Factories keep asking us for a small driverless tugger that takes parts from the store to the line. They run and repair these machines themselves, so a knocked corner or a worn tyre should be an hour's work for their own fitter. I want to build 200 a year, each with one cart. The pair should sell at about 36,000 euros, which leaves us 20,000 to build it. We're a sheet-metal and welding shop. Tooling for the whole product has to stay under 60,000 euros, and two fitters put the machines together.

It tows 500 kg in stacked 600 x 400 mm Euro crates, at 1.2 m/s on the flat, up and down 5% ramps and over 5 mm floor joints. It should last six hours of mixed running on a charge, in dry halls. It fetches a parked cart by itself and leaves it again; people park carts within 15 mm sideways of the mark. With the cart on, it has to turn on a 1.5 m radius. It charges itself at a dock, but the sites also have 48 V hand chargers, and those must be able to revive a flat one.

Doors are 800 mm wide and 2,100 mm high. The goods lift takes 1,000 kg and 1,650 mm of length, and the loaded train has to ride in it coupled. The halls already have reflector strips for navigation on their columns, from 1,700 to 1,900 mm above the floor, because goods are stacked below that. People walk in the same aisles, so ISO 3691-4 applies, and it must notice a 70 mm thick leg in front of it or along its flanks.

**Design reasoning**

## What the ramp and the lift ask

I budget 260 kg for the robot and 53 kg for the cart with its crate and ballast, so the loaded train weighs 813 kg. On a 5% ramp it pulls back with 813 x 9.81 x 0.05 = 399 N. Rolling resistance, taken as 2%, adds 160 N. The drive therefore needs about 560 N at the floor, and the parking brakes must hold 399 N.

The lift's 1,000 kg leaves 500 kg for robot and cart. I could buy grip with ballast, but I'd rather press the driven wheels down with springs. Someone will also grab the machine by its top, so I allow 200 N there.

## Main choices

| Choice | Taken | Alternative | Why it loses |
|---|---|---|---|
| Drive | two driven wheels, steered by their speed difference | one driven, steered wheel | one 750 W motor of this size gives 540 N, less than the ramp's 560; it also needs a steering drive |
| Crate | long side across the train | long side along it | the train grows by 200 to 1,656 mm; the lift allows 1,650 |
| Safety scanners | four, one near each corner | two on opposite corners | beside the tapered tail, a front scanner leaves a hidden pocket about 140 mm wide |
| Navigation laser | on a mast from a shelf in the cabinet | mast from the deck | it would run through the contactors and the battery |
| Large covers | thermoformed ABS | injection moulded | moulds for 900 mm covers would use up the tooling money |

## Two motors on one axle line

The wheels are 200 mm in diameter and 480 mm apart. Motor, brake and encoder are 142 mm long, and the gearbox is 108. With the gearbox inboard of the wheel carrier, each unit would reach 90 mm past the robot's middle. So the gearbox lies inside a hollow spindle, and each motor ends 6 mm short of the middle. Two 100 x 125 x 13 bearings between spindle and hub carry the wheel, so its load stays off the gears.

| Per wheel | Torque |
|---|---|
| Needed on the ramp | 560 / 2 x 0.1 = 28 N m |
| Rated, 2.39 x 25 x 0.9 | 54 N m |
| Peak, the gearbox's limit | 110 N m |
| Brake, 1.2 x 25 | 30 N m, or 600 N for both wheels |

At 115 rpm the wheels make 1.2 m/s, and the motors turn at 2,875 of their 3,000 rpm.

## Keeping the wheels pressed down

With castors at both ends, a rigid axle would lose its grip at the foot of a ramp. Each carrier slides 10 mm up and down on two rods. Four springs of 10.4 N/mm, compressed by 28 mm, give 1,165 N. With 44 kg of drive units that makes about 1,600 N on the wheels, or 960 N of grip at a friction of 0.6. At full droop, less the guides' friction, about 600 N remains. That's only 7% above the ramp's 560 N, on an assumed friction, so the springs must get stiffer.

The wheel's load stands 60 mm outside the rods. The bushes are 110 mm apart, which keeps the guide friction near 90 N a side. Only the base plate's seats and the carrier place the rods. Their tops are clamped under the deck after the carrier has been stroked, so an error in the deck can't bind them.

## Catching the cart and letting it fold

A 20 mm pin drops through a 25 mm eye. A funnel centres an eye that comes up to 22 mm aside. The jaws stand 48 mm apart round a 12 mm drawbar, so the eye can move 18 mm up or down. With the cart's front wheels 305 mm behind the pin, a ramp's end takes 305 x 0.05 = 15 mm, and the bar's tilt 2 more. The last 1 mm won't cover worn castors and weld errors, so the jaws must stand further apart.

On a 1.5 m radius the hitch folds to atan(382/1500) + asin(610/1548) = 37 to 38 degrees. Rubber buffers stop it at 50. The tail tapers for the cart's swivel castors: they sweep 136 mm round their king pins, and a straight flank would stand 67 mm away. The taper leaves about 25 mm, or 10 while a buffer gives by 10.

I estimate 20 J for a full stop in a bend. A buffer of 380 N/mm takes that in 10 mm, at about 4 kN. The pin is held by the lower jaw and by a bush 74 mm above it. If all of the force came back through it, 4,000 x 74 / 4 over 778 mm3 would make 95 N/mm2, where even annealed 42CrMo4 yields at about 400.

The pin's 200 N actuator may not draw it under full pull, so the controller draws it only at a standstill on the flat. There the cart pulls with its rolling resistance at most, 553 x 9.81 x 0.02 = 108 N, and the pin bears it twice, at the eye and at its jaw and bush. At a friction of 0.3 that holds the pin with 2 x 108 x 0.3 = 65 N.

Without ballast, about 80 kg on the front rim would tip an empty, uncoupled cart. So 15 kg of flat bar is welded under its rear plate, over the axle: 305 mm behind the front wheels, against the rim's 55 mm ahead, that makes 80 + 15 x 305 / 55 = 163 kg.

## Pieces and processes

| Pieces | Material | Process and what it asks |
|---|---|---|
| Chassis, deck, hitch and cart plates | S235 | laser cut, mostly welded; rod seats reamed after welding |
| Cabinet frame, mast, cart frame and ballast | S235 tube and flat bar | sawn, welded; the cabinet's nut holes drilled afterwards |
| Skirts, rear wall, hitch cover | DC01, 1.5 and 2 mm | laser cut and bent |
| Cheeks, front cover, hood | ABS | thermoformed and routed; 10 mm holes round 8 mm washer necks let cheeks and front cover grow |
| Mast head shell | ABS | injection moulded, 1 degree of draft |
| Wheel carrier | S235, 40 mm | plasma cut, then milled |
| Spindle, drive cap | C45 | turned |
| Hub and tyre | cast iron, TPU | turned; tyre moulded on, keyed by two grooves and twelve pockets |
| Guide rods, hitch pin | C45, 42CrMo4 | turned, induction hardened, ground |

At 200 a year, plate and tube need no dies. Servos, gearboxes, bearings, castors, scanners, battery, most of the controls and the pin's actuator are bought.

## Power and leads

A 48 V, 40 Ah pack sits over the axle. The front charging contacts stay dead until a contactor closes at the dock. A socket in the rear wall joins behind that contactor, so a hand charger can reach a flat pack. Leads pass the deck in rubber grips, rise inside the mast, and hang in slack loops to the sprung motors.

## Assembly and repair

The drive units are built on the bench and lowered into the open chassis. Rods and springs follow from above, and the deck's screws draw it down on the springs. Then come hitch, cabinet frame, wired electrical plate, mast and covers. The front corners, the battery and its door go in last.

Each front corner, with guard, scanner and roof, slides out sideways after three screws. A wheel comes out sideways once its skirt, held by five screws, its drive cap and a circlip are off. Guide bushes are the poor case: the whole drive unit must come out.

## Check against the brief

| Target | Verdict |
|---|---|
| 500 kg at 1.2 m/s on the flat | met: 1,080 N rated against 160 |
| 5% ramp, up and parked | motors and brakes met: 1,080 N rated against 560, and 600 against 399; grip to be tested, since full droop leaves only about 600 N |
| 5% ramp, down | to be tested; from 1.2 m/s, 600 - 399 N would stop the train in 2.9 m, and the scanners' fields reach only 3 m, so the controller holds it to 0.5 m/s there; even at the lift's 1,000 kg, 600 - 490 N then stops it in 1.1 m |
| 5 mm joints | missed from a standstill: the cart's front wheels need about 1,000 N, more than the grip, so springs and drive units together must press the wheels down with over (1,000 + 100 for rolling) / 0.6 = 1,830 N after the guides' friction; to be tested rolling |
| Six hours, mixed | to be tested; 1,920 x 0.9 / 286 = 6.0 h before more ballast, but less than six with it or at full load throughout, so the pack must grow beyond 40 Ah |
| Fetches and leaves a cart by itself | missed: it backs onto a braked cart, and someone must then free the brake pedals; the cart needs a brake that coupling frees and uncoupling sets |
| Cart 15 mm off | to be tested; the funnel takes 22 mm, which leaves 7 for the robot's own error |
| 1.5 m radius | met: 38 of 50 degrees |
| Euro crates | the model's crate fits: the foot has 2.5 mm a side inside the cart's rim, but only 1 at the corners, so the rim's bends have to be checked against the sites' crates |
| Doors | met: 710 wide over the stop buttons, 1,835 high |
| Lift | length met: 1,456 mm over the brake pedals; weight open: about 820 kg, which leaves 180 for the added ballast, the larger pack and the cart's new brake, all still to be sized |
| Reflector strips | met: laser window from 1,779 to 1,821 mm |
| 70 mm leg, ISO 3691-4 | to be tested; I estimate the widest hidden pocket at 39 mm |
| Dock, hand charger | docking to be tested; the 48 V socket reaches a flat pack, but it isn't shown that the sites' chargers start on one that its protection board has cut off: their type has to be asked for |
| Dry halls | met: IP20 |
| One-hour repairs, two fitters | to be tested; bench-built units serve both |
| 20,000 euros, 60,000 of tooling | not costed; plate, tube, thermoforming and bought drives serve them, but quotes for the moulds and the bought parts, the four safety scanners first, must be in before release |

One more need is missed: the robot doesn't withstand the 200 N at its top. Even with 22 kg of ballast in the tail, the rear castors lift at an estimated 210 N m, and the hardest stop makes 200. A 200 N pull forward at the top makes 200 x 1.835 = 367, and lifts them too. Backward, it lifts the front castors: front and rear together carry 260 x 9.81 - 1,600 = 950 N, 428 mm apart, so the front ones lift at 950 x 0.428 - 210 = 197 N m. Stiffer springs lighten both ends, so both must get more ballast; how much, and where it fits, has to be worked out.

The model that follows has none of these changes yet: stiffer springs, added ballast, jaws further apart, a larger pack and a cart brake that coupling frees. Next:

1. Size springs, ballast and pack together, redo the sums for the ramp and the six hours, then brake the robot and pull it both ways to prove that neither end lifts.
2. Stop the loaded train downhill from 0.5 m/s, at that weight.
3. Load the front rim of an empty cart.
4. Try the joints from a standstill.

All four hold up the release, and so do the jaws, the cart's brake and the other tests in the table.

design.py (build123d, millimetres) builds the pieces and their assembly, and ends with product, the parts list, where each made piece names the folder of its shop programs. Its other words: bodies: what moves as one, the first standing still; joins: how the copies of a body hold; joints: a tree, each at 0 in the pose drawn; stops: copies that meet at the end of a range; couples: gears, screws, belts and cables; rolls: how it runs on the floor; springs: their two ends; cables: drawn only; order: each copy with the way it comes from, and how far; show: about six seconds of the product at work; along: threaded on before the wire is fixed; yearly: how many are made in a year; spec: the ratings, loads, sizes and flows of such a product; drives: what moves each axis; tools: tool points with their payload; tolerances: datums, sizes and fits that matter, by piece. Part 1 of 5:

FILE: design.py
"""Indoor tugger with its cart. It drives toward -y: y runs rearward from the front of the chassis, z up from the floor."""

import functools
import math

from build123d import *


def sin(degrees):
    return math.sin(math.radians(degrees))


def cos(degrees):
    return math.cos(math.radians(degrees))


def tan(degrees):
    return math.tan(math.radians(degrees))


def both(spots):
    """The spots, then their mirror images across x = 0."""
    return [*spots, *[(-x, *rest) for x, *rest in spots]]


def grid(wide, high, x=0, y=0):
    return [(x + i * wide / 2, y + k * high / 2) for i in (1, -1) for k in (1, -1)]


def ring(diameter, count, start=0):
    return [(diameter / 2 * cos(start + 360 * k / count), diameter / 2 * sin(start + 360 * k / count)) for k in range(count)]


# Metric screws: coarse pitch, clearance hole (ISO 273), heads and keys (ISO 4762, ISO 7380, ISO 4017, ISO 10642), washers (ISO 7089)
PITCH = {3: 0.5, 4: 0.7, 5: 0.8, 6: 1, 8: 1.25, 10: 1.5, 12: 1.75}
CLEAR = {3: 3.4, 4: 4.5, 5: 5.5, 6: 6.6, 8: 9, 10: 11, 12: 13.5}
CAP_HEAD = {3: (5.5, 2.5), 4: (7, 3), 5: (8.5, 4), 6: (10, 5), 8: (13, 6), 10: (16, 8), 12: (18, 10)}
BUTTON_HEAD = {3: (5.7, 2), 4: (7.6, 2.5), 5: (9.5, 3), 6: (10.5, 4), 8: (14, 5)}
HEX_HEAD = {10: (16, 6.4)}
WASHER = {8: (8.4, 16, 1.6), 10: (10.5, 20, 2)}
SUNK_HEAD = 2.24
CLINCH = {3: (4.2, 6.3, 1.5), 4: (5.4, 7.9, 2), 5: (6.4, 8.7, 2)}  # self-clinching nuts: hole, body and its height
RIVET_HOLE, RIVET_HEAD, RIVET_L = 7, 8, 12  # flush M5 rivet nuts in tubes and welded brackets
COVER_HOLE, SHOULDER = 10, (15, 1, 8)  # steel shoulder washers (flange, its thickness, neck) let the plastic covers grow 1 mm each way
PANEL_HOLE, PANEL_THREAD, PANEL_NUT_H = 22.3, 22, 4  # IEC 60947-5-1 mounting hole
EDGE_BREAK = 0.3  # cut edges that a hand meets are broken by so much before the coat

# Chassis
GROUND, BASE_T = 35, 12
DECK_Z, DECK_T = 214, 10
BASE_TOP, DECK_TOP = GROUND + BASE_T, DECK_Z + DECK_T
BAY_H = DECK_Z - BASE_TOP
SIDE_X, SIDE_Y, TAPER_Y = 310, 152, 385
TAIL_Y, TAIL_T, TAPER = 612, 12, 30  # the tail narrows so that the cart can swing
TAIL_X = SIDE_X - (TAIL_Y - TAPER_Y) * tan(TAPER)
BEAM_T = 8
PLATE_T = 10
AXLE_Y = 298
BULKHEAD_X, BULKHEAD_YS = 150, (AXLE_Y - 80, AXLE_Y + 70)
DUCT_Z, DUCT_W, DUCT_H = 175, 260, 52  # cable way through the bulkheads
PLUG_WAY, PLUG_WAY_SIZE = (0, AXLE_Y - 22), (240, 100)  # the motors' plugs are reached through the deck, under the battery tray
POST, POST_Y, POST_STEP, POST_THREAD_L = 30, 169, 70, 33
SKIRT_T, SKIRT_PITCH, SKIRT_HOLE = 2, 70, 7.5
SKIRT_MID = (GROUND + DECK_TOP) / 2
SKIRT_SCREW_ZS = (SKIRT_MID - SKIRT_PITCH / 2, SKIRT_MID + SKIRT_PITCH / 2)
RECESS_Y, RECESS_X, RECESS_SCREW_XS = 72, 230, (-120, 0, 120)
RISER, RISER_SIZE = (222, 165), (56, 48)  # cable ways through the deck
# Rubber grips shut the cable ways and take the pull of the leads; each lead: outward, rearward and its diameter
GRIP_T, GRIP_SQUEEZE = 10, 1
RISER_LEADS = {"motor": (-12, 2, 10), "encoder": (0, -12, 6), "scanner": (20, 6, 6), "front": (14, -14, 6), "return": (12, -4, 6), "tail": (3, 5, 6), "hitch": (-6, 16, 5), "sensor": (6, 16, 4)}
MAST_LEADS = {"radio": (-20, 0, 6), "camera": (-6, 0, 6), "spot": (6, 0, 5), "laser": (20, 0, 7), "laser supply": (33, 0, 5)}
HITCH_LEADS = {"hitch": (4, 0, 5), "sensor": (-4, 0, 4)}
FILLER_X, FILLER_BACK, FILLER_HOLES = 181, 139, [(198, 100), (240, 122)]  # shuts the cabinet's floor at each front corner


def on_taper(along, inward=0):
    return (SIDE_X - along * sin(TAPER) - inward * cos(TAPER), TAPER_Y + along * cos(TAPER) - inward * sin(TAPER))


POSTS = [(SIDE_X - POST / 2, POST_Y, 0), (*on_taper(POST_STEP, POST / 2), TAPER)]
TAIL_POST = (0, TAIL_Y - TAIL_T - POST / 2)  # stands on the castor plate
DECK_SCREWS = [*both(POSTS), TAIL_POST]
PAST_POST, SKIRT_END_STEP = POST_STEP + POST / 2 + 3, 220  # along the taper; the skirt's end is screwed to the castor plate's edge

# Corner guards, scanners, bumper and charging contacts
GUARD_X, GUARD_IN, GUARD_FRONT, GUARD_BACK, GUARD_CUT = 350, 246, 1, 112, 36
GUARD_T, GUARD_LOW, GUARD_TOP, ROOF_Z, ROOF_X, ROOF_T = 4, 32, 141, 172, 228, 6
GUARD_LINE = [(GUARD_IN + 2, GUARD_FRONT), (GUARD_X - GUARD_CUT + GUARD_FRONT, GUARD_FRONT), (GUARD_X, GUARD_CUT), (GUARD_X, GUARD_BACK)]
# Each corner is a drawer: guard, foot, scanner, pillar and roof slide out sideways once three screws in the base plate's edge are out
GUARD_FOOT_T, GUARD_FOOT_BACK, GUARD_SCREW_X, GUARD_SCREW_YS, GUARD_SCREW_Z = 6, 142, 275, (58, 90), GROUND + BASE_T / 2
SCANNER_Z = BASE_TOP + GUARD_FOOT_T
SIGHT_W, SIGHT_H, SIGHT_Z = 26, 34, 110
SCANNER, SCANNER_R, SCANNER_H, SCANNER_HOOD = (296, 54), 45, 85, 31
SCANNER_HOLES = grid(36, 36)
# One pillar carries each roof. It stands behind the scanner, inside the 85 degrees that the scanner doesn't sweep; x runs along the scanner's axis
PILLAR, PILLAR_SIZE, PILLAR_SCREW_PITCH, SCANNER_LEAD = (-57, 16), (20, 40), 24, (-19, 71)
# A scanner hangs upside down through the deck at each tail corner. Its plane, 183 high, sweeps the tapered flank, the gap to the cart and the way astern
TAIL_SCANNER, TAIL_SCANNER_Z, TAIL_WELL_GAP, TAIL_WELL_IN, TAIL_VIEW_Z = (146, 553), 283, 2, 76, 170
HANGER_T, HANGER_XS, HANGER_SCREWS = 6, (20, 72), [(34, -30), (34, 30)]
# The bumper gives 24 mm before anything hard is met. Where the scanners' fields are cut back, at the dock, the safety controller
# holds the speed to 0.1 m/s: 4 mm to switch, 5 to react, and 7 to stop the loaded train
BUMPER_L, BUMPER_H, BUMPER_DEEP, BUMPER_Z, BUMPER_SCREW_XS = 620, 32, 36, 68, (-230, 0, 230)
CHARGER_X, CHARGER_Z, CHARGER_SIZE, CHARGER_WAY = 136, 110, (112, 40, 8), (69, 31)
CONTACT_PITCH, CONTACT_D, CONTACT_H, CHARGER_SCREW_PITCH, TERMINAL_L = 38, 18, 4, 96, 20
CONTACT_STEM, CONTACT_STEM_L, CONTACT_FLAT, CONTACT_RELIEF, CONTACT_PLAY = 12, 13, 5, (10.5, 2), 0.3  # M12 x 1 with a flat

# Castors, 100 x 32 polyurethane with a short trail, on a 100 x 85 plate, as far toward both ends as they can swing
CASTOR_D, CASTOR_W, CASTOR_H, CASTOR_TRAIL, CASTOR_HUB = 100, 32, 128, 26, 44
CASTOR_PLATE, CASTOR_HOLES, CASTOR_SWING = (100, 85, 3), (80, 60), 80
FRONT_CASTOR, REAR_CASTOR, FRONT_WAY_Y = (165, 92), (125, 520), 120
CASTOR_TOP = CASTOR_H + PLATE_T

# Two stacks of ballast in the tail hold it down in a stop; they keep out of the tail scanners' view, and their screws end 7 mm under the deck
BALLAST_T, BALLAST_PLATES, BALLAST_HOLES = 20, 3, [(205, 448), (70, 560)]
BALLAST_XS, BALLAST_YS, BALLAST_CUT = (44, 96, 144, 236), (384, 420, 502, 594), (34, 26)
BALLAST_TOP = CASTOR_TOP + BALLAST_PLATES * BALLAST_T

# Drive units: each x is measured outward along the axle
TRACK, WHEEL_D, WHEEL_W, HUB_D = 480, 200, 60, 185
AXLE_Z = WHEEL_D / 2
# The tyre is keyed to the rim: two grooves hold it sideways, and twelve pockets carry the torque
RIM_GROOVE_ZS, RIM_GROOVE_W, RIM_GROOVE_DEEP, RIM_POCKETS, RIM_POCKET_D, RIM_POCKET_DEEP = (10, 44), 6, 2, 12, 10, 3
RATIO, TRAVEL = 25, 10
CARRIER_X, CARRIER_T, CARRIER_D, EAR_L, EAR_H = 160, 40, 140, 224, 60
SPINDLE_X, HUB_X = CARRIER_X + CARRIER_T, (TRACK - WHEEL_W) / 2
SPIGOT_D, SPIGOT_L, SPINDLE_FLANGE_D, SPINDLE_FLANGE_T, SPINDLE_L, SPINDLE_BORE, SPINDLE_END = 90, 5, 136, 8, 64, 82, 8
SPINDLE_HOLES, SPINDLE_SINK = ring(118, 6, 30), (14, 8)
BEARING_ID, BEARING_OD, BEARING_B, BEARING_GAP = 100, 125, 13, 13  # 61820-2RS/C3: the hub's press fit takes up part of the clearance
INNER_SHOULDER, OUTER_SHOULDER, HUB_LIP = 107, 118, 4
SPINDLE_SEAT, HUB_SEAT, RING_PLAY = BEARING_ID - 0.02, BEARING_OD - 0.03, 0.2  # g6 under the standing rings, N7 round the turning ones; spacers and cap slide in
BEARING_XS = (HUB_X + HUB_LIP, HUB_X + HUB_LIP + BEARING_B + BEARING_GAP)
CLIP_X, CLIP_T, CLIP_GROOVE_D, CLIP_GROOVE_W = BEARING_XS[1] + BEARING_B + 0.1, 3, 96.5, 3.15  # DIN 471, 100 x 3
CAP_X, CAP_D, CAP_T, CAP_RECESS, CAP_BOSS_D, CAP_L = HUB_X + WHEEL_W, 164, 10, 2, 44, 26
CAP_SPIGOT_L = CAP_X - CLIP_X
CAP_HOLES, CAP_SET_Z, INPUT_SET_Z = ring(146, 6), 18, 16
FIT = 0.04  # play of a pilot on its diameter
GEARBOX_X, GEARBOX_L, GEARBOX_D, GEARBOX_PILOT = SPINDLE_X + SPINDLE_L - SPINDLE_END, 108, 80, 60
GEARBOX_HOLES, SHAFT_D, KEY_W, KEY_TOP, KEY_TO = ring(70, 4, 45), 20, 6, 12.5, 12.8  # key to DIN 6885
MOTOR_X, MOTOR_FLANGE, MOTOR_PILOT, MOTOR_SHAFT = GEARBOX_X - GEARBOX_L, 80, 70, 19  # 750 W servo flange
MOTOR_HOLES, MOTOR_L, BRAKE_L, ENCODER_L, ROTOR_D, STACK_L = ring(90, 4, 45), 84, 32, 26, 44, 60
MOTOR_SOCKET, ENCODER_SOCKET, SOCKET_RISE, PLUG_RISE, PLUG_L = 66, 129, 46, 22, 54

# Suspension
ROD_X, ROD_PITCH, ROD_D, ROD_FOOT, ROD_THREAD = CARRIER_X + CARRIER_T / 2, 184, 16, GROUND + 1, 8
# Only the base plate's reamed seats and the carrier place the rods. Their tops float 1 mm each way under the deck, and are clamped once the carrier has been stroked
ROD_HOLE, ROD_SINK = 10.5, (19, 6.5)
ROD_SEATS = (ROD_D, ROD_D + 0.2)  # the rear rod's foot floats too: seats and bushes take up 0.23 of pitch error, and jig and carrier make 0.2 at worst
RODS = [(ROD_X, AXLE_Y + side * ROD_PITCH / 2) for side in (-1, 1)]
GUIDE_BUSH = (ROD_D, 18, 17, 24, 1)  # bore, outside, length, flange, flange thickness
BUFFER_T, BUFFER_D = 10, 26
EAR_TOP = AXLE_Z + EAR_H / 2
# A sleeve in each ear holds its two bushes 110 apart, so that the wheel's overhang makes only 90 N of friction a side
SLEEVE_D, SLEEVE_SEAT, SLEEVE_PRESS = 28, 24, 0.04
SLEEVE_LOW, SLEEVE_TOP = BASE_TOP + BUFFER_T + TRAVEL + GUIDE_BUSH[4], DECK_Z - BUFFER_T - TRAVEL - GUIDE_BUSH[4]
# Four springs of 10.4 N/mm, 290 N each: the drive wheels carry 60% of the robot. The rear castors lift at 210 N m, and the hardest stop makes 200
SPRING_D, SPRING_WIRE, SPRING_COILS, SPRING_FITTED, SPRING_FREE = 40, 4.5, 9, DECK_Z - EAR_TOP, 112

# Cabinet: a crowned front and four round corners in plan
HALF, FRONT, REAR, CORNER_R, CROWN_R, CROWN = 320, 54, 366, 80, 600, 10
FLAT = HALF - CORNER_R - (CROWN_R - CORNER_R) * sin(CROWN)
SIDE_FROM = FRONT + CROWN_R - (CROWN_R - CORNER_R) * cos(CROWN)
WALL, LAYER = 3.5, 4  # formed wall; the black front lies one layer inside the cheeks
FACE_Y = FRONT + LAYER
FRONT_LOW, FRONT_WRAP, SEAM_Z, SEAM_SLOPE = 188, 118, 987, 33
CHEEK_LOW, CABINET_TOP = 214, 1112
# The cheek's edge, round from its lower front corner: x, y, z and the corner's radius
CHEEK_EDGE = [(207, 57, CHEEK_LOW, 40), (HALF, 200, CHEEK_LOW, 300), (HALF, 285, 228, 100), (HALF, 350, 228, 0), (HALF, 350, CABINET_TOP, 0),
              (HALF, 228, CABINET_TOP, 20), (HALF, SIDE_FROM, 1054, 200), (297, 85, 1018, 100), (268, 68, 1008, 60),
              (133, FRONT, 902, 30), (102, FRONT, 720, 1500), (92, FRONT, 398, 60)]
CHEEK_TURN, CHEEK_BACK = 53, 45  # it leaves its tool at this angle, and stands at this level on its front and rear edges
CHEEK_SCREW_ZS = (290, 640, 990)
STRIP_Z, STRIP_L, STRIP_W = 604, 330, 28
LENS_FLANGE, LENS_NOSE = (48, 350, 6), 5
STRIP_HOLES = [(17.5, 165), (-17.5, 55), (17.5, -55), (-17.5, -165)]
LED_BOARD, BOARD_T, STANDOFF_L, CHANNEL_SIZE = (44, 390), 1.6, 8, (56, 400, 24, 2)
LED_SOCKET = (0, -186)
FRONT_LAMP_Z, FRONT_STOP_Z, SIDE_STOP, SIDE_LAMP = 833, 966, (212, 1010), (204, 940)
LEGEND_D, LEGEND_T = 80, 1
BADGE_Z, BADGE_SIZE = 288, (230, 44, 2)

# Hood and console: s runs up the slope from its front edge
CONSOLE_Z, CONSOLE_SLOPE, HOOD_INSET = 1016, 45, 4.5
HOOD_BACK, HOOD_RIDGE, HOOD_NARROW, HOOD_CORNER, HOOD_EDGE_R = 250, 208, 12, 36, 10
WINDOW_X, WINDOW_S = 257, (34, 160)
CONSOLE_X, CONSOLE_S, CONSOLE_T, CONSOLE_R = 291, (15, 172), 3, (85, 16)
CONSOLE_SCREWS = both([(272, 80), (272, 150)])
DISPLAY, DISPLAY_BEZEL, DISPLAY_BODY, DISPLAY_HOLES = (-175, 97), (168, 120, 5), (148, 96, 32), grid(120, 108)
BUTTONS, RELEASE_SWITCH, KEY_SWITCH = [(112, 70), (175, 70), (175, 132)], (238, 70), (238, 132)
COLLAR_X, COLLAR_S, COLLAR_SCREWS = 80, 112, both([(71, 140)])
SEAM_PLANE = Plane((0, FACE_Y, SEAM_Z), (1, 0, 0), (0, -sin(SEAM_SLOPE), cos(SEAM_SLOPE)))
CONSOLE_PLANE = Plane((0, FACE_Y, CONSOLE_Z), (1, 0, 0), (0, -sin(CONSOLE_SLOPE), cos(CONSOLE_SLOPE)))
CHEEK_PLANES = [Plane((0, 0, 0), (cos(CHEEK_TURN), side * sin(CHEEK_TURN), 0), (side * sin(CHEEK_TURN), -cos(CHEEK_TURN), 0)) for side in (1, -1)]

# Cabinet frame
TUBE, TUBE_WALL, FOOT_T, TOP_T, REAR_T = 30, 3, 10, 2, 1.5
FRAME_Z, FRAME_TOP, FRONT_POST_TOP = DECK_TOP + FOOT_T, CABINET_TOP - TOP_T, 1040
REAR_WALL_Y = REAR - HOOD_INSET
FRAME_X, FRONT_POST_Y, MID_POST_Y = HALF - WALL - TUBE / 2, 165, 273
REAR_POST_X, REAR_POST_Y = 225, REAR_WALL_Y - REAR_T - TUBE / 2
FRAME_IN = FRAME_X - TUBE / 2
FOOT_LINE = [(250, 140, 6), (316, 140, 3), (316, 292, 10), (250, 359, 10), (200, 359, 6), (200, 320, 6), (250, 296, 20)]
FOOT_HOLES = [(268, 160), (298, 219), (268, 262), (258, 316)]
SHELF_Z, SHELF_T, SHELF_FRONT, SHELF_WAY, SHELF_WAY_SIZE = 880, 10, 80, (178, 240), (150, 120)
SHELF_TOP = SHELF_Z + SHELF_T
BRACKET_T, CONSOLE_BRACKET_S, CONSOLE_BRACKET = 3, 115, (120, 28, 70)
COVER_BRACKET, COVER_BRACKET_HOLES, COVER_SCREW_RISE = (44, 52, 34), both([(11, 40)]), 22
LOW_BRACKETS, HIGH_BRACKETS = both([(135, DECK_TOP)]), both([(106, SHELF_TOP)])
STOP_BRACKET_T, STOP_NOTCH = 4, 46
TOP_SCREW_XS = (-170, 170)
REAR_WRAP, REAR_SCREW_ZS = 60, (270, 670, 1050)
DOOR_OPENING, DOOR_SIZE, DOOR_Z = (370, 862), (420, 652, 2), DECK_TOP + 1
DOOR_SCREWS = both([(198, z) for z in (310, 570, 830)])
FAN, FAN_SIZE, FAN_PITCH, SPEAKER, SPEAKER_SIZE, SPEAKER_PITCH, FAN_FLANGE = (-110, 985), 92, 82.5, (110, 985), 78, 62, 4
CHARGE_SOCKET = (-28, 1000)  # in the rear wall, for a robot that is flat

# Battery
BATTERY_Y, BATTERY_SIZE, TRAY_T, TRAY_LIP, STOP_SIZE = 245, (350, 180, 210), 2, 30, (300, 24, 40)
STOP_HOLE_XS, STOP_HOLE_Y = (-110, 110), 15
HOOP_Y, HOOP_W, HOOP_T, HOOP_R, HOOP_FOOT, HOOP_SCREW_X, HOOP_GAP, CLAMP_BAR = 280, 40, 6, 8, 42, 205, 8, (330, 30, 4)
BATTERY_Z = DECK_TOP + TRAY_T
TRAY_TONGUE, TRAY_BEVEL, TRAY_EDGE = 10, 20, 0.3  # the pack rides up a bevel as it is pushed in
BATTERY_POLES = [(140, 72), (-140, 72), (0, 72)]

# Electrical plate, laid out as seen from the door: across, and height above the floor
PLATE_Y, PLATE_SIZE, PLATE_Z, PLATE_SCREW_ZS = FRONT_POST_Y - TUBE / 2, (622, 406, 2.5), 668, (490, 846)
DRIVES, DRIVE_SIZE, DRIVE_HOLES = both([(195, 530)]), (126, 100, 42), grid(138, 70)
CONTACTORS, CONTACTOR_HOLES = [(-70, 530), (0, 530), (70, 530)], [(0, 34), (0, -34)]
COMPUTER, COMPUTER_SIZE, COMPUTER_HOLES = (165, 808), (170, 110, 55), grid(184, 80)
IO_BOARD, IO_SIZE, IO_HOLES = (-150, 808), (120, 80), [*grid(110, 70), (0, 35), (0, -35)]
IO_SOCKETS = {"supply": (-36, -31), "bus": (-14, -31), "sensor": (14, -31), "hitch": (38, -31), "strip": (-36, 31), "lamps": (-12, 31), "spot": (12, 31), "fan": (36, 31)}
BUS_HEADER_H = 7  # the CAN lead's header is of a series of its own, and takes no other plug
RAIL_Z, RAIL_L, RAIL_W, RAIL_H, RAIL_SCREW_XS = 668, 566, 35, 7.5, (-250, 0, 250)  # EN 60715
# Modules on the rail: place across, width, height, depth, and sockets across and up
MODULES = {"Converter": (-237, 86, 125, 115, 2, 2), "Fuse holder": (-175, 36, 110, 70, 1, 2), "Isolator": (-134, 44, 90, 66, 1, 2), "Branch fuse holder": (-93, 36, 82, 60, 2, 2),
           "Precharge relay": (-62, 23, 90, 70, 1, 3), "Hitch relay": (-40, 18, 90, 70, 1, 3), "Brake relay": (-19, 22, 100, 90, 1, 4), "Terminal block": (43, 100, 70, 45, 5, 3),
           "Safety controller": (162, 135, 100, 105, 8, 3), "Network switch": (256, 50, 115, 85, 2, 3)}
ISOLATOR_AT, ISOLATOR_SHAFT, HANDLE_BARREL = (MODULES["Isolator"][0], RAIL_Z), 6, 30  # its handle is on the door
GYRO, GYRO_HOLES, SOCKET_H = (0, 296), both([(32, 0)]), 6

# Mast
MAST_Y, MAST_W, MAST_DEEP, MAST_WALL, MAST_TOP = 180, 120, 60, 3, 1690
MAST_FOOT, MAST_HOLES, MAST_DOWELS, MAST_WAY = 160, grid(130, 130), [(0, -60), (24, 60)], (90, 40)
MAST_Z, MAST_FACE = SHELF_TOP + FOOT_T, MAST_Y - MAST_DEEP / 2
CAP_SCREWS, CAP_WAY = grid(80, 32), 26
SPOT_Z, SPOT_TILT, CAMERA_Z, CAMERA_TILT = 1512, 20, 1400, 15
YOKE_W, YOKE_H, YOKE_PIVOT, YOKE_SCREW_XS = 80, 36, 38, (-22, 22)
MAST_PORT_ZS, MAST_PORT_D = (1458, 1595), 20
HEAD_Y, HEAD_Z, HEAD_SIZE, HEAD_R, HEAD_WALL, HEAD_DRAFT = 165, 1562, (158, 128), 14, 3, 1
HEAD_PLATE_T, SCANNER_PLATE_T, HEAD_SCREW_YS = 10, 5, (-18, 18)
HEAD_H = MAST_TOP + HEAD_PLATE_T - HEAD_Z
RADIO_Y, RADIO_HOLES = 130, both([(24, 0)])
HATCH_RISE, HATCH_SIZE, HATCH_OPENING, HATCH_SCREWS = 58, (128, 100, 2), (92, 66), grid(110, 82)  # reaches the radio's plug
LASER_Y, LASER_D, LASER_H, LASER_HOLES, SPACERS, SPACER_L = 162, 100, 116, ring(60, 4), ring(116, 3, 90), 14
SCANNER_PLATE_Z = MAST_TOP + HEAD_PLATE_T + SPACER_L

# Hitch. The robot backs onto the braked cart at 0.05 m/s with its tail scanners on; whoever loads the cart frees its brakes
PIN_Y, PIN_D, LIFT, YAW = TAIL_Y + 68, 20, 60, 50
EYE_Z, EYE_D, EYE_BUSH_D, EYE_R, DRAWBAR_T = 152, 25, 32, 42, 12
EYE_SHIFT = (EYE_D - PIN_D) / 2
FUNNEL_R, FUNNEL_ANGLE, FUNNEL_FLANK, FUNNEL_T = EYE_R + EYE_SHIFT + 0.5, 35, 34, 25
# At full yaw the drawbar meets a rubber mount on an arm of the funnel, so far from the pin; the cart's castors can still swing clear of the skirt
YAW_STOP_REACH, YAW_STOP_Z, YAW_ARM_W = 130, EYE_Z - 2, 30
YAW_BUFFER_D, YAW_BUFFER_H, YAW_BUFFER_PLATE, YAW_BUFFER_STUD, YAW_BUFFER_NUT = 50, 30, 2.5, 28, 9
HITCH_W, HITCH_T, HITCH_LOW, HITCH_TOP = 160, 12, 88, 512
HITCH_FACE = TAIL_Y + HITCH_T
HITCH_HOLES, HITCH_WAY, HITCH_WAY_D = both([(64, 107), (64, 192)]), (-33, 193), 18
JAW_W, JAW_T, JAW_GAP, JAW_L, FLARE, FLARE_L = 84, 8, 48, 116, 20, 50  # at the ends of a 5% ramp the eye rises and falls 17 mm in the gap
BOSS_Z, BOSS_D, BOSS_H = EYE_Z + JAW_GAP / 2 + JAW_T, 42, 40
PIN_BUSH = (PIN_D, 26, 25, 32, 3)
PIN_HEAD_Z, PIN_L, PIN_HEAD_D, PIN_HEAD_H, PIN_SOCKET = BOSS_Z + BOSS_H + PIN_BUSH[4], 116, 34, 36, 24
ACTUATOR_ROD, ACTUATOR_OUT = 20, 225
CROSS_Z = PIN_HEAD_Z + PIN_HEAD_H - PIN_SOCKET / 2
LUG_Z, LUG_R = CROSS_Z + ACTUATOR_OUT, 12
SENSOR_Y = PIN_Y - 35  # the eye covers it only when it lies in the funnel's seat
SENSOR_RECESS = 2  # its lens lies back in the upper jaw, out of the eye's reach
ACTUATOR_MOTOR_Y, OVERRIDE_D = 38, 12
TOWER_LOW, TOWER_DEEP, TOWER_T, TOWER_SCREW_ZS = 215, 136, 1.5, (250, 460)

# Cart and crate
CART_Y, CART_W, CART_L, CART_TOP, BODY_T = 1130, 600, 400, 340, 2
WALL_GAP = 0.3  # between the walls at a corner, for the weld
CART_PLATE_T, CART_PLATE_WS = 10, (130, 140)
CART_BALLAST = (320, 120, 50)  # 15 kg over the rear axle: an empty cart bears 163 kg on its front rim before it tips
# Castors, 160 x 40 polyurethane on a 140 x 110 plate; the fixed pair has a foot brake on the wheel, whose pedal stands out behind the cart
CART_WHEEL_D, CART_WHEEL_W, CART_CASTOR_H, CART_TRAIL, CART_HUB = 160, 40, 195, 55, 59
CART_CASTOR_PLATE, CART_CASTOR_HOLES, PEDAL_PIVOT, PEDAL_L, PEDAL_SWING = (140, 110, 4), (105, 80), (32, -30.6), 98, 15
CART_FRAME_Z = CART_CASTOR_H + CART_PLATE_T
CART_FRAME = (CART_W - 4, CART_L - 4)
# The king pins stand under the body's front edge, so that the trailing wheels leave a wheelbase of 305
CART_SWIVEL, CART_FIXED = (215, CART_Y - CART_L / 2), (225, CART_Y + 160)
# The drawbar, from the pin: a neck that clears the funnel at full yaw, then a crank up to the cart's front plate
NECK_W, NECK_YS, DRAWBAR_W, CRANK_YS, CRANK_R, DRAWBAR_L = 44, (60, 95), 70, (160, 220), 20, 315
DRAWBAR_HOLES = grid(36, 40, y=CART_SWIVEL[1] + 26)
RIM_T, RIM_H, RIM_R, RIM_GAP = 8, 20, 20, 1  # flat bar inside the top of the walls
BODY_SCREWS = grid(CART_FRAME[0] - TUBE, 200)
CRATE_H, CRATE_FOOT, CRATE_WALL = 120, (575, 375, 10), 2.5


UP, DOWN = (Align.CENTER, Align.CENTER, Align.MIN), (Align.CENTER, Align.CENTER, Align.MAX)


def outline(corners):
    """A sketch through corners (x, y) or (x, y, radius)."""
    with BuildSketch() as sketch:
        area = sum(a[0] * b[1] - b[0] * a[1] for a, b in zip(corners, [*corners[1:], corners[0]]))
        Polygon(*[c[:2] for c in (corners if area > 0 else corners[::-1])], align=None)
        for x, y, *radius in corners:
            if radius and radius[0]:
                fillet(sketch.vertices().sort_by_distance((x, y, 0))[0], radius[0])
    return sketch.sketch


def symmetric(half):
    return outline([*half, *[(-x, *rest) for x, *rest in reversed(half)]])


def bent(line, thickness, radius):
    """The section of a bent sheet: the metal lies to the left of the line, and each bend has that inside radius."""
    points = [Vector(*p) for p in line]
    ways = [(b - a).normalized() for a, b in zip(points, points[1:])]
    near, far = [], []
    for point, before, after in zip(points, [ways[0], *ways], [*ways, ways[-1]]):
        turn = before.cross(after).Z
        across = point + Vector(0, 0, 1).cross(before + after) * thickness / (1 + before.dot(after))
        radii = (0, 0) if abs(turn) < 1e-6 else (radius + thickness, radius)[:: 1 if turn > 0 else -1]
        near.append((point.X, point.Y, radii[0]))
        far.append((across.X, across.Y, radii[1]))
    return outline(near + far[::-1])


def pan(wide, long, deep, thickness, open_end=False):
    """A folded tray on z = 0 with four flanges, or three if its -y end is open."""
    x, y, corner = wide / 2, long / 2, 2 * thickness + 0.5
    start = -y if open_end else corner - y
    with BuildPart() as tray:
        extrude(Plane.XZ.offset(-start) * bent([(-x, deep), (-x, 0), (x, 0), (x, deep)], thickness, thickness), y - corner - start, dir=(0, 1, 0))
        extrude(Plane.YZ * bent([*([] if open_end else [(-y, deep)]), (-y, 0), (y, 0), (y, deep)], thickness, thickness), x - corner, both=True)
    return tray.part


def turned(corners):
    """Adds the solid of a profile (radius, z) or (radius, z, fillet) about the z axis."""
    revolve(Plane.XZ * outline(corners), Axis.Z)


def bore(spots, diameter, plane=Plane.XY, depth=None):
    """Cuts holes through everything, or to a depth under the plane."""
    with Locations(*[plane.location * Pos(*spot[:2]) for spot in spots]):
        Cylinder(diameter / 2, depth or 4000, align=DOWN if depth else Align.CENTER, mode=Mode.SUBTRACT)


def tapped(spots, size, plane, depth):
    """Cuts blind threads, drilled three pitches deeper."""
    bore(spots, size, plane, depth)
    bore(spots, round(size - PITCH[size] + 0.01, 1), plane, depth + 3 * PITCH[size])


def countersunk(spots, size, plane):
    bore(spots, CLEAR[size], plane)
    with Locations(*[plane.location * Pos(*spot[:2]) for spot in spots]):
        Cone(size / 2, SUNK_HEAD * size / 2, (SUNK_HEAD - 1) * size / 2, align=DOWN, mode=Mode.SUBTRACT)


def rivet_seats(spots, plane):
    """Cuts the holes of flush rivet nuts through one wall."""
    bore(spots, RIVET_HOLE, plane, 2 * TUBE_WALL)
    with Locations(*[plane.location * Pos(*spot) for spot in spots]):
        Cone(RIVET_HOLE / 2, RIVET_HEAD / 2, (RIVET_HEAD - RIVET_HOLE) / 2, align=DOWN, mode=Mode.SUBTRACT)


def window(spots, wide, high, radius, plane=Plane.XY):
    """Cuts rounded openings through everything."""
    with BuildSketch(plane, mode=Mode.PRIVATE) as sketch:
        with Locations(*spots):
            RectangleRounded(wide, high, radius)
    extrude(sketch.sketch, 2000, both=True, mode=Mode.SUBTRACT)


def slab(wide, long, high, radius, z=0, x=0, y=0, mode=Mode.ADD):
    """Adds a block with rounded upright edges that stands on z."""
    with BuildSketch(Plane.XY.offset(z), mode=Mode.PRIVATE) as sketch:
        with Locations((x, y)):
            RectangleRounded(wide, long, radius)
    extrude(sketch.sketch, high, mode=mode)


def disc(diameter, low, high, x=0, y=0, mode=Mode.ADD):
    with Locations((x, y, low)):
        Cylinder(diameter / 2, high - low, align=UP, mode=mode)


def tube(wide, deep, wall, length):
    """Adds a length of box section (EN 10219) from z = 0."""
    slab(wide, deep, length, 2 * wall)
    slab(wide - 2 * wall, deep - 2 * wall, length, wall, mode=Mode.SUBTRACT)


def facing(way, distance):
    """The plane that looks along +x, -x, +y or -y at that distance from the z axis; its y is the piece's z."""
    x, y = {"+x": (1, 0), "-x": (-1, 0), "+y": (0, 1), "-y": (0, -1)}[way]
    return Plane((x * distance, y * distance, 0), (-y, x, 0), (x, y, 0))


def underside(z=0):
    return Plane((0, 0, z), (1, 0, 0), (0, 0, -1))


def flipped(spots):
    """The same spots as the underside sees them."""
    return [(x, -y) for x, y, *_ in spots]


def turn(spots, angle, about=(0, 0)):
    return [(about[0] + x * cos(angle) - y * sin(angle), about[1] + x * sin(angle) + y * cos(angle)) for x, y in spots]


def on_tapers(spots, lift=0):
    """Places that look outward from both tapered flanks; each spot is (along the taper, z)."""
    planes = {side: Location((side * SIDE_X, TAPER_Y), 90 + side * (TAPER - 90)) * facing("+x", lift).location for side in (1, -1)}
    return [plane * Pos(side * along, z) for side, plane in planes.items() for along, z in spots]


def castor_holes(spot, across=True, pitches=CASTOR_HOLES):
    return both(grid(*(pitches if across else pitches[::-1]), *spot))


# ---- Chassis: a weldment of plates and posts under a screwed deck

SCANNER_SCREWS = turn(SCANNER_HOLES, -45, SCANNER)
SCANNER_PLANE = Plane(Location(SCANNER, -45))
PILLAR_HOLES = [(0, side * PILLAR_SCREW_PITCH / 2) for side in (-1, 1)]
PILLAR_SCREWS = turn(turn(PILLAR_HOLES, 0, PILLAR), -45, SCANNER)
SKIRT_END_SCREW = (SKIRT_END_STEP, CASTOR_H + PLATE_T / 2)
STOP_SCREWS = [(x, BATTERY_Y + side * (BATTERY_SIZE[1] / 2 + STOP_HOLE_Y)) for side in (-1, 1) for x in STOP_HOLE_XS]
HOOP_SCREWS = both([(HOOP_SCREW_X, HOOP_Y)])


def bracket_screws(brackets):
    return [(x + across, FACE_Y + WALL + back) for x, _ in brackets for across, back in COVER_BRACKET_HOLES]


def inside_guard(gap):
    """The guard's inner face from its front leg round to the flank; its two slanted legs lie that gap further off."""
    front, side, slant = GUARD_FRONT + GUARD_T, GUARD_X - GUARD_T, (GUARD_T + gap) / cos(45) - GUARD_T
    return [(GUARD_X - GUARD_CUT + GUARD_FRONT - slant, front, 6), (side, GUARD_CUT + slant, 6), (side, GUARD_BACK - slant, 6)]


def make_base_plate():
    with BuildPart() as plate:
        *corner, (x, y, radius) = inside_guard(1)
        extrude(symmetric([(GUARD_IN, 0), (GUARD_IN, GUARD_FRONT + GUARD_T), *corner, (x, y, radius), (SIDE_X, y + x - SIDE_X), (SIDE_X, TAPER_Y), (TAIL_X, TAIL_Y)]), BASE_T)
        bore(both([FRONT_CASTOR, REAR_CASTOR]), 2 * CASTOR_SWING)
        window(both([(SIDE_X, AXLE_Y)]), 2 * (SIDE_X - HUB_X + 5), WHEEL_D - 10, 8)  # a wheel, or its whole unit, comes out sideways
        window(both([(SPINDLE_X - 10, AXLE_Y)]), 2 * CARRIER_T, CARRIER_D - 16, 8)  # the carriers dip in here
        for rod, seat in zip(RODS, ROD_SEATS):
            bore(both([rod]), seat)
        tapped(both([(GUARD_SCREW_X, BASE_T / 2)]), 6, facing("-y", -GUARD_FRONT - GUARD_T), 14)
        for way, side in (("+x", 1), ("-x", -1)):
            tapped([(side * y, BASE_T / 2) for y in GUARD_SCREW_YS], 6, facing(way, GUARD_X - GUARD_T), 14)
    return plate.part


def make_front_beam():
    with BuildPart() as beam:
        with Locations((0, (BASE_TOP + CASTOR_TOP) / 2)):
            Box(2 * GUARD_IN, CASTOR_TOP - BASE_TOP, BEAM_T, align=UP)
        window([(CHARGER_X, CHARGER_Z)], *CHARGER_WAY, 15)  # 4 mm of air round the terminals, however they are turned
        bore([(x, BUMPER_Z) for x in BUMPER_SCREW_XS], 5)
        bore([(CHARGER_X + side * CHARGER_SCREW_PITCH / 2, CHARGER_Z) for side in (-1, 1)], 5)
        bore([(BUMPER_H, BUMPER_Z)], 14)  # the bumper's lead
    return beam.part


def make_bulkhead():
    with BuildPart() as plate:
        with Locations((0, BASE_TOP + BAY_H / 2)):
            Box(2 * BULKHEAD_X, BAY_H, PLATE_T, align=UP)
        window([(0, DUCT_Z)], DUCT_W, DUCT_H, 15)
    return plate.part


def make_tail_plate():
    with BuildPart() as plate:
        with Locations((0, BASE_TOP + BAY_H / 2)):
            Box(2 * round(TAIL_X - 1), BAY_H, TAIL_T, align=UP)
        bore(HITCH_HOLES, 12)
        bore([HITCH_WAY], HITCH_WAY_D)
        window(both([(TAIL_X, DECK_Z)]), 2 * (TAIL_X - HITCH_W / 2 - 2), 2 * (DECK_Z - TAIL_VIEW_Z), 6)  # the tail scanners look out here
    return plate.part


def make_front_castor_plate():
    with BuildPart() as plate:
        front, wide, back = BEAM_T, FRONT_CASTOR[0] + 60, FRONT_CASTOR[1] + 55
        extrude(symmetric([(wide, front), (wide, back, 10), (BULKHEAD_X - 10, back + 30, 20), (BULKHEAD_X - 10, BULKHEAD_YS[0])]), PLATE_T)
        bore(castor_holes(FRONT_CASTOR), 8)
        bore([(0, FRONT_WAY_Y)], 40)  # leads of the bumper and the charging contacts
    return plate.part


def make_rear_castor_plate():
    with BuildPart() as plate:
        front, back, shoulder = BULKHEAD_YS[1] + PLATE_T, TAIL_Y - TAIL_T, BALLAST_YS[1] - 2
        wide, waist, (x, y) = BALLAST_XS[3], BULKHEAD_X - 4, on_taper(PAST_POST)
        flank = [(wide, y - (x - wide) * tan(TAPER), 3), (x, y, 3), (x - (back - y) * tan(TAPER), back)]
        extrude(symmetric([(waist, front), (waist, shoulder, 6), (wide, shoulder, 8), *flank]), PLATE_T)
        bore(castor_holes(REAR_CASTOR, False), 8)
        bore(both(BALLAST_HOLES), 10)
        for place in on_tapers([(SKIRT_END_STEP, PLATE_T / 2)]):
            tapped([(0, 0)], 5, Plane(place), 10)
    return plate.part


def make_ballast_plate():
    with BuildPart() as plate:
        (inner, strip, waist, outer), (front, shoulder, notch, back), (across, along) = BALLAST_XS, BALLAST_YS, BALLAST_CUT
        corners = [(inner, front), (waist, front), (waist, shoulder), (outer, shoulder), (outer, notch - along), (outer - across, notch), (strip, notch), (strip, back), (inner, back)]
        extrude(outline([(*corner, 10) for corner in corners]), BALLAST_T)
        bore(BALLAST_HOLES, CLEAR[10])
    return plate.part


def deck_post(foot, heights=()):
    """Its long thread lets the deck's screws draw the deck down on the springs."""
    with BuildPart() as post:
        Box(POST, POST, DECK_Z - foot, align=UP)
        tapped([(0, 0)], 10, Plane.XY.offset(DECK_Z - foot), POST_THREAD_L)
        for z in heights:
            tapped([(0, z - foot)], 6, facing("+x", POST / 2), 14)
    return post.part


def make_chassis_post():
    return deck_post(BASE_TOP, SKIRT_SCREW_ZS)


def make_tail_post():
    return deck_post(CASTOR_TOP)


def make_left_guard():
    """Its lower edge laps the base plate, which takes a knock from the front or the side."""
    with BuildPart() as guard:
        line = [*GUARD_LINE, (GUARD_X - GUARD_CUT, GUARD_BACK + GUARD_CUT)]
        extrude(bent(line, GUARD_T, GUARD_T), GUARD_TOP - GUARD_LOW)
        with BuildSketch(Plane((GUARD_X - GUARD_CUT / 2, GUARD_CUT / 2, SIGHT_Z - GUARD_LOW), (1, 1, 0), (1, -1, 0))):  # shows the scanner's status
            RectangleRounded(SIGHT_W, SIGHT_H, 8)
        extrude(amount=-2 * GUARD_T, mode=Mode.SUBTRACT)
        bore([(GUARD_SCREW_X, GUARD_SCREW_Z - GUARD_LOW)], CLEAR[6], facing("-y", 0), 2 * GUARD_T)
        bore([(y, GUARD_SCREW_Z - GUARD_LOW) for y in GUARD_SCREW_YS], CLEAR[6], facing("+x", GUARD_X), 2 * GUARD_T)
    return guard.part


def make_right_guard():
    with BuildPart() as guard:
        add(mirror(make_left_guard(), Plane.YZ, mode=Mode.PRIVATE))
    return guard.part


def make_left_guard_foot():
    with BuildPart() as foot:
        inner, (*corner, (x, y, radius)) = GUARD_LINE[0][0], inside_guard(0)
        run = GUARD_FOOT_BACK - y
        extrude(outline([(inner, GUARD_FRONT + GUARD_T), *corner, (x, y, radius), (x - run, GUARD_FOOT_BACK, 3), (inner + run, GUARD_FOOT_BACK, 6), (inner, y, 6)]), GUARD_FOOT_T)
        countersunk(flipped(SCANNER_SCREWS + PILLAR_SCREWS), 6, underside())
    return foot.part


def make_right_guard_foot():
    with BuildPart() as foot:
        add(mirror(make_left_guard_foot(), Plane.YZ, mode=Mode.PRIVATE))
    return foot.part


def make_guard_roof():
    with BuildPart() as roof:
        back = (GUARD_X - GUARD_CUT, GUARD_BACK + GUARD_CUT)
        extrude(outline([*[(*p, 2 * GUARD_T) for p in (*GUARD_LINE, back)], (ROOF_X, back[1] - back[0] + ROOF_X, 8), (ROOF_X, sum(GUARD_LINE[0]) - ROOF_X, 8)]), ROOF_T)
        with BuildSketch(SCANNER_PLANE):  # tongue over the pillar
            with Locations(PILLAR):
                RectangleRounded(*PILLAR_SIZE, 2)
        extrude(amount=ROOF_T)
        bore(PILLAR_SCREWS, CLEAR[6])
    return roof.part


def make_roof_pillar():
    with BuildPart() as pillar:
        Box(*PILLAR_SIZE, ROOF_Z - SCANNER_Z, align=UP)
        for end in (underside(), Plane.XY.offset(ROOF_Z - SCANNER_Z)):
            tapped(PILLAR_HOLES, 6, end, 12)
    return pillar.part


def make_scanner_hanger():
    """Holds a tail scanner by its base and roofs it; x runs outward from the robot's middle."""
    with BuildPart() as hanger:
        (foot, riser), high, radius = HANGER_XS, TAIL_SCANNER_Z - DECK_TOP, SCANNER_R + TAIL_WELL_GAP
        extrude(Plane.XZ * bent([(foot, 0), (riser, 0), (riser, high), (TAIL_SCANNER[0], high)], HANGER_T, 8), radius, both=True)
        fillet(hanger.edges().filter_by(Axis.Z).group_by(Axis.X)[0], 6)
        disc(2 * radius, high, high + HANGER_T, x=TAIL_SCANNER[0])
        bore(HANGER_SCREWS + turn(SCANNER_HOLES, 0, (TAIL_SCANNER[0], 0)), CLEAR[6])
    return hanger.part


def tail_well():
    """The deck's opening for a tail scanner and its plug."""
    with BuildSketch() as sketch:
        with Locations(TAIL_SCANNER):
            Circle(SCANNER_R + TAIL_WELL_GAP)
        with Locations((TAIL_WELL_IN, TAIL_SCANNER[1])):
            Rectangle(TAIL_SCANNER[0] - TAIL_WELL_IN, 2 * (SCANNER_R + TAIL_WELL_GAP), align=(Align.MIN, Align.CENTER))
        fillet(sketch.vertices().group_by(Axis.X)[0], 20)
        mirror(about=Plane.YZ)
    return sketch.sketch


def make_deck():
    wells = tail_well()
    with BuildPart() as deck:
        front = RECESS_Y + SKIRT_T
        extrude(symmetric([(RECESS_X - 1, front, 6), (SIDE_X, front + SIDE_X - RECESS_X + 1, 6), (SIDE_X, TAPER_Y, 3), (TAIL_X, TAIL_Y)]), DECK_T)
        window(both([RISER]), *RISER_SIZE, 12)
        countersunk(DECK_SCREWS, 10, Plane.XY.offset(DECK_T))
        window([PLUG_WAY], *PLUG_WAY_SIZE, 20)
        extrude(wells, DECK_T, dir=(0, 0, 1), mode=Mode.SUBTRACT)
        bore(both(RODS), ROD_HOLE)
        bore(both(RODS), ROD_SINK[0], Plane.XY.offset(DECK_T), ROD_SINK[1])
        bore(both(FILLER_HOLES), 5)
        bore(both(FOOT_HOLES), 10)
        bore(bracket_screws(LOW_BRACKETS) + STOP_SCREWS + HOOP_SCREWS + both(turn(HANGER_SCREWS, 0, (0, TAIL_SCANNER[1]))), 6)
        tapped([(x, DECK_T / 2) for x in RECESS_SCREW_XS], 5, facing("-y", -front), 10)
    return deck.part


def cable_grip(wide, deep, radius, leads):
    """Squeezed into a cable way. Each hole is slit to the edge with a knife as its lead is laid in; the slits are left out"""
    with BuildPart() as grip:
        slab(wide + GRIP_SQUEEZE, deep + GRIP_SQUEEZE, GRIP_T, radius)
        for *spot, diameter in leads.values():
            bore([spot], diameter)
    return grip.part


def make_deck_cable_grip():
    return cable_grip(*RISER_SIZE, 12, RISER_LEADS)


def make_mast_cable_grip():
    return cable_grip(*MAST_WAY, 12, MAST_LEADS)


def make_hitch_cable_grip():
    with BuildPart() as grip:
        disc(HITCH_WAY_D + GRIP_SQUEEZE, 0, GRIP_T)
        for *spot, diameter in HITCH_LEADS.values():
            bore([spot], diameter)
    return grip.part


def make_left_side_skirt():
    with BuildPart() as skirt:
        long = (TAIL_Y - TAPER_Y) / cos(TAPER)
        extrude(Plane.XY.offset(GROUND) * bent([on_taper(long - 2), (SIDE_X, TAPER_Y), (SIDE_X, SIDE_Y)], SKIRT_T, SKIRT_T), DECK_TOP - GROUND)
        for x, y, angle in POSTS:
            bore([(0, z) for z in SKIRT_SCREW_ZS], SKIRT_HOLE, Plane(Location((x, y), angle) * facing("+x", POST).location), POST)
        taper = Plane(on_tapers([(0, 0)], SKIRT_T)[0])
        bore([SKIRT_END_SCREW], CLEAR[6], taper, 2 * SKIRT_T)
        with BuildSketch(taper):  # the tail scanner looks out here
            with Locations((long, DECK_TOP)):
                RectangleRounded(2 * (long - PAST_POST), 2 * (DECK_TOP - TAIL_VIEW_Z), 6)
        extrude(amount=-2 * SKIRT_T, mode=Mode.SUBTRACT)
    return skirt.part


def make_right_side_skirt():
    with BuildPart() as skirt:
        add(mirror(make_left_side_skirt(), Plane.YZ, mode=Mode.PRIVATE))
    return skirt.part


def make_recess_skirt():
    with BuildPart() as skirt:
        end = (SIDE_X - 2, RECESS_Y + SIDE_X - 2 - RECESS_X)
        extrude(bent([(-end[0], end[1]), (-RECESS_X, RECESS_Y), (RECESS_X, RECESS_Y), end], SKIRT_T, SKIRT_T), DECK_TOP - CASTOR_TOP - 1)
        bore([(x, DECK_Z + DECK_T / 2 - CASTOR_TOP - 1) for x in RECESS_SCREW_XS], CLEAR[5], facing("-y", 0))
        with Locations(*[Location((side * x, y), -45 * side) for side in (1, -1) for x, y in turn([PILLAR], -45, SCANNER)]):  # the pillar and the roof's screws slide out through it
            Box(PILLAR_SIZE[0], PILLAR_SIZE[1] + 20, 2 * (ROOF_Z + ROOF_T + 7 - CASTOR_TOP), mode=Mode.SUBTRACT)
    return skirt.part


def make_contact_block():
    with BuildPart() as block:
        slab(*CHARGER_SIZE, 6)
        with BuildSketch():  # D-holes keep the contacts from turning
            with Locations(*both([(CONTACT_PITCH / 2, 0)])):
                Circle((CONTACT_STEM + CONTACT_PLAY) / 2)
            split(bisect_by=facing("-y", -CONTACT_FLAT - CONTACT_PLAY / 2))
        extrude(amount=CHARGER_SIZE[2], mode=Mode.SUBTRACT)
        bore(both([(CHARGER_SCREW_PITCH / 2, 0)]), CLEAR[5])
    return block.part


def make_charging_contact():
    """A nut on its stem clamps it to the block, and the terminal is screwed to the stem's end."""
    with BuildPart() as contact:
        rim, stem, back, (neck, relief) = CONTACT_D / 2, CONTACT_STEM / 2, -CONTACT_STEM_L, CONTACT_RELIEF
        turned([(0, back), (stem - 0.5, back), (stem, back + 0.5), (stem, -relief), (neck / 2, -relief), (neck / 2, 0), (rim, 0), (rim, CONTACT_H - 1), (rim - 1, CONTACT_H), (0, CONTACT_H)])
        with Locations((0, CONTACT_FLAT, -relief / 2)):
            Box(CONTACT_D, CONTACT_D, CONTACT_STEM_L, align=(Align.CENTER, Align.MIN, Align.MAX), mode=Mode.SUBTRACT)
        tapped([(0, 0)], 6, underside(back), 8.5)
    return contact.part


# ---- Drive unit: z runs outward along the axle, y up


def carrier_outline():
    with BuildSketch() as sketch:
        Circle(CARRIER_D / 2)
        Rectangle(EAR_L, EAR_H)
        fillet(sketch.vertices().filter_by(lambda v: abs(abs(v.Y) - EAR_H / 2) < 0.1), 6)
    return sketch.sketch

def make_wheel_carrier():
    outside = carrier_outline()
    with BuildPart() as carrier:
        extrude(outside, CARRIER_T)
        bore([(0, 0)], SPIGOT_D)
        bore(SPINDLE_HOLES, CLEAR[8])
        bore(flipped(SPINDLE_HOLES), SPINDLE_SINK[0], underside(), SPINDLE_SINK[1])
        bore(both([(ROD_PITCH / 2, CARRIER_T / 2)]), SLEEVE_SEAT, facing("+y", 0))
    return carrier.part


def spindle_profile():
    spigot, seat, clip = (SPIGOT_D - FIT) / 2, SPINDLE_SEAT / 2, CLIP_X - SPINDLE_X
    outside = [(spigot - 1, -SPIGOT_L), (spigot, 1 - SPIGOT_L), (spigot, 0), (SPINDLE_FLANGE_D / 2, 0), (SPINDLE_FLANGE_D / 2, SPINDLE_FLANGE_T),
               (INNER_SHOULDER / 2, SPINDLE_FLANGE_T), (INNER_SHOULDER / 2, BEARING_XS[0] - SPINDLE_X), (seat, BEARING_XS[0] - SPINDLE_X),
               (seat, clip), (CLIP_GROOVE_D / 2, clip), (CLIP_GROOVE_D / 2, clip + CLIP_GROOVE_W), (seat, clip + CLIP_GROOVE_W), (seat, SPINDLE_L - 1), (seat - 1, SPINDLE_L)]
    return outside + [(GEARBOX_PILOT / 2, SPINDLE_L), (GEARBOX_PILOT / 2, SPINDLE_L - SPINDLE_END + 0.5), (GEARBOX_PILOT / 2 + 0.5, SPINDLE_L - SPINDLE_END),
                      (SPINDLE_BORE / 2, SPINDLE_L - SPINDLE_END), (SPINDLE_BORE / 2, 1 - SPIGOT_L), (SPINDLE_BORE / 2 + 1, -SPIGOT_L)]


def make_spindle():
    with BuildPart() as spindle:
        turned(spindle_profile())
        bore(SPINDLE_HOLES, 8)
        bore(GEARBOX_HOLES, CLEAR[6])
    return spindle.part


def rim_line():
    rim, root = HUB_D / 2, HUB_D / 2 - RIM_GROOVE_DEEP
    return [(rim, 0), *[corner for z in RIM_GROOVE_ZS for corner in ((rim, z), (root, z), (root, z + RIM_GROOVE_W), (rim, z + RIM_GROOVE_W))], (rim, WHEEL_W)]


def rim_pockets(mode):
    """The pockets that are drilled round the rim, or the plugs of the tyre that fill them."""
    radius, floor = RIM_POCKET_D / 2, HUB_D / 2 - RIM_POCKET_DEEP
    with Locations(*[Rot(0, 0, 360 * k / RIM_POCKETS) * Location((floor, 0, WHEEL_W / 2), (0, -90, 0)) for k in range(RIM_POCKETS)]):
        Cylinder(radius, RIM_POCKET_DEEP + 1, align=DOWN, mode=mode)
        Cone(radius, 0, radius * tan(31), align=UP, mode=mode)


def make_wheel_hub():
    with BuildPart() as hub:
        seat, lip = HUB_SEAT / 2, OUTER_SHOULDER / 2
        turned([(lip, 0), *rim_line(), (seat + 1, WHEEL_W), (seat, WHEEL_W - 1), (seat, HUB_LIP), (lip, HUB_LIP)])
        rim_pockets(Mode.SUBTRACT)
        tapped(CAP_HOLES, 6, Plane.XY.offset(WHEEL_W), 13)
    return hub.part


def make_tyre():
    with BuildPart() as tyre:
        turned([*rim_line(), (WHEEL_D / 2, WHEEL_W, 4), (WHEEL_D / 2, 0, 4)])
        rim_pockets(Mode.ADD)
    return tyre.part


OUTER_SPACER, INNER_SPACER = (BEARING_OD - RING_PLAY, OUTER_SHOULDER), (INNER_SHOULDER, BEARING_ID + RING_PLAY)


def bearing_spacer(outside, inside):
    with BuildPart() as spacer:
        disc(outside, 0, BEARING_GAP)
        bore([(0, 0)], inside)
    return spacer.part


def make_outer_spacer():
    return bearing_spacer(*OUTER_SPACER)


def make_inner_spacer():
    return bearing_spacer(*INNER_SPACER)


def make_drive_cap():
    with BuildPart() as cap:
        spigot = (BEARING_OD - RING_PLAY) / 2
        turned([(OUTER_SHOULDER / 2, -CAP_SPIGOT_L), (spigot - 0.5, -CAP_SPIGOT_L), (spigot, 0.5 - CAP_SPIGOT_L), (spigot, 0), (CAP_D / 2, 0), (CAP_D / 2, CAP_T - 1), (CAP_D / 2 - 1, CAP_T),
                (CAP_BOSS_D / 2, CAP_T, 3), (CAP_BOSS_D / 2, CAP_L - 1), (CAP_BOSS_D / 2 - 1, CAP_L), (SHAFT_D / 2, CAP_L), (SHAFT_D / 2, CAP_RECESS + 0.5), (SHAFT_D / 2 + 0.5, CAP_RECESS), (OUTER_SHOULDER / 2, CAP_RECESS)])
        bore(CAP_HOLES, CLEAR[6])
        Box(KEY_TO, KEY_W, 4 * CAP_L, align=(Align.MIN, Align.CENTER, Align.CENTER), mode=Mode.SUBTRACT)
        bore([(0, CAP_SET_Z)], 6, facing("+x", CAP_BOSS_D / 2), CAP_BOSS_D / 2)  # set screw over the key
    return cap.part


ROD_L, ROD_PLAY, ROD_THREAD_L, ROD_KEY = DECK_Z - ROD_FOOT, 0.1, 18, 8
SLEEVE_L, SLEEVE_SHOULDER = SLEEVE_TOP - SLEEVE_LOW, EAR_TOP - SLEEVE_LOW


def make_guide_rod():
    """One diameter, so that it passes both pressed bushes. Its foot stands in a reamed seat and is free along its axis;
    a screw draws its top against the deck, while a hex key holds the foot."""
    with BuildPart() as rod:
        shank = (ROD_D - ROD_PLAY) / 2
        turned([(0, 0), (shank - 1, 0), (shank, 1), (shank, ROD_L - 0.5), (shank - 0.5, ROD_L), (0, ROD_L)])
        tapped([(0, 0)], ROD_THREAD, Plane.XY.offset(ROD_L), ROD_THREAD_L)
        bore([(0, 0)], ROD_KEY, underside(), ROD_KEY + 3)
        key_socket(ROD_KEY, ROD_KEY, ROD_KEY)
    return rod.part


def make_stop_sleeve():
    """Pressed through the carrier's ear. It carries the bushes, centres the spring and meets the buffers."""
    with BuildPart() as sleeve:
        inside, seat, outside = GUIDE_BUSH[1] / 2, (SLEEVE_SEAT + SLEEVE_PRESS) / 2, SLEEVE_D / 2
        turned([(inside, 0), (seat - 0.5, 0), (seat, 0.5), (seat, SLEEVE_SHOULDER), (outside, SLEEVE_SHOULDER), (outside, SLEEVE_L - 0.5), (outside - 0.5, SLEEVE_L), (inside, SLEEVE_L)])
    return sleeve.part


def make_buffer_ring():
    with BuildPart() as buffer:
        disc(BUFFER_D, 0, BUFFER_T)
        bore([(0, 0)], ROD_D - 0.5)
    return buffer.part


def make_suspension_spring():
    with BuildPart() as spring:
        disc(SPRING_D, 0, SPRING_FITTED)
        bore([(0, 0)], SPRING_D - 2 * SPRING_WIRE)
    return spring.part


# ---- Cabinet frame


def make_frame_foot():
    with BuildPart() as foot:
        extrude(outline(FOOT_LINE), FOOT_T)
        bore(FOOT_HOLES, CLEAR[10])
    return foot.part


def post(top, outer, front=()):
    """An upright tube, with holes for rivet nuts in its +x face and in both y faces at those heights."""
    with BuildPart() as upright:
        tube(TUBE, TUBE, TUBE_WALL, top - FRAME_Z)
        rivet_seats([(0, z - FRAME_Z) for z in outer], facing("+x", TUBE / 2))
        for way in ("-y", "+y") if front else ():
            rivet_seats([(0, z - FRAME_Z) for z in front], facing(way, TUBE / 2))
    return upright.part


def make_front_post():
    return post(FRONT_POST_TOP, CHEEK_SCREW_ZS, PLATE_SCREW_ZS)


def make_middle_post():
    return post(FRAME_TOP, CHEEK_SCREW_ZS)


def make_rear_post():
    return post(FRAME_TOP, REAR_SCREW_ZS)


def top_rail(half):
    with BuildPart() as rail:
        tube(TUBE, TUBE, TUBE_WALL, 2 * half)
        rivet_seats([(0, half + x) for x in TOP_SCREW_XS], facing("+y", TUBE / 2))
    return rail.part


def make_middle_rail():
    return top_rail(FRAME_IN)


def make_rear_rail():
    return top_rail(REAR_POST_X - TUBE / 2)


def mast_spots(spots):
    return [(x, MAST_Y + y) for x, y in spots]
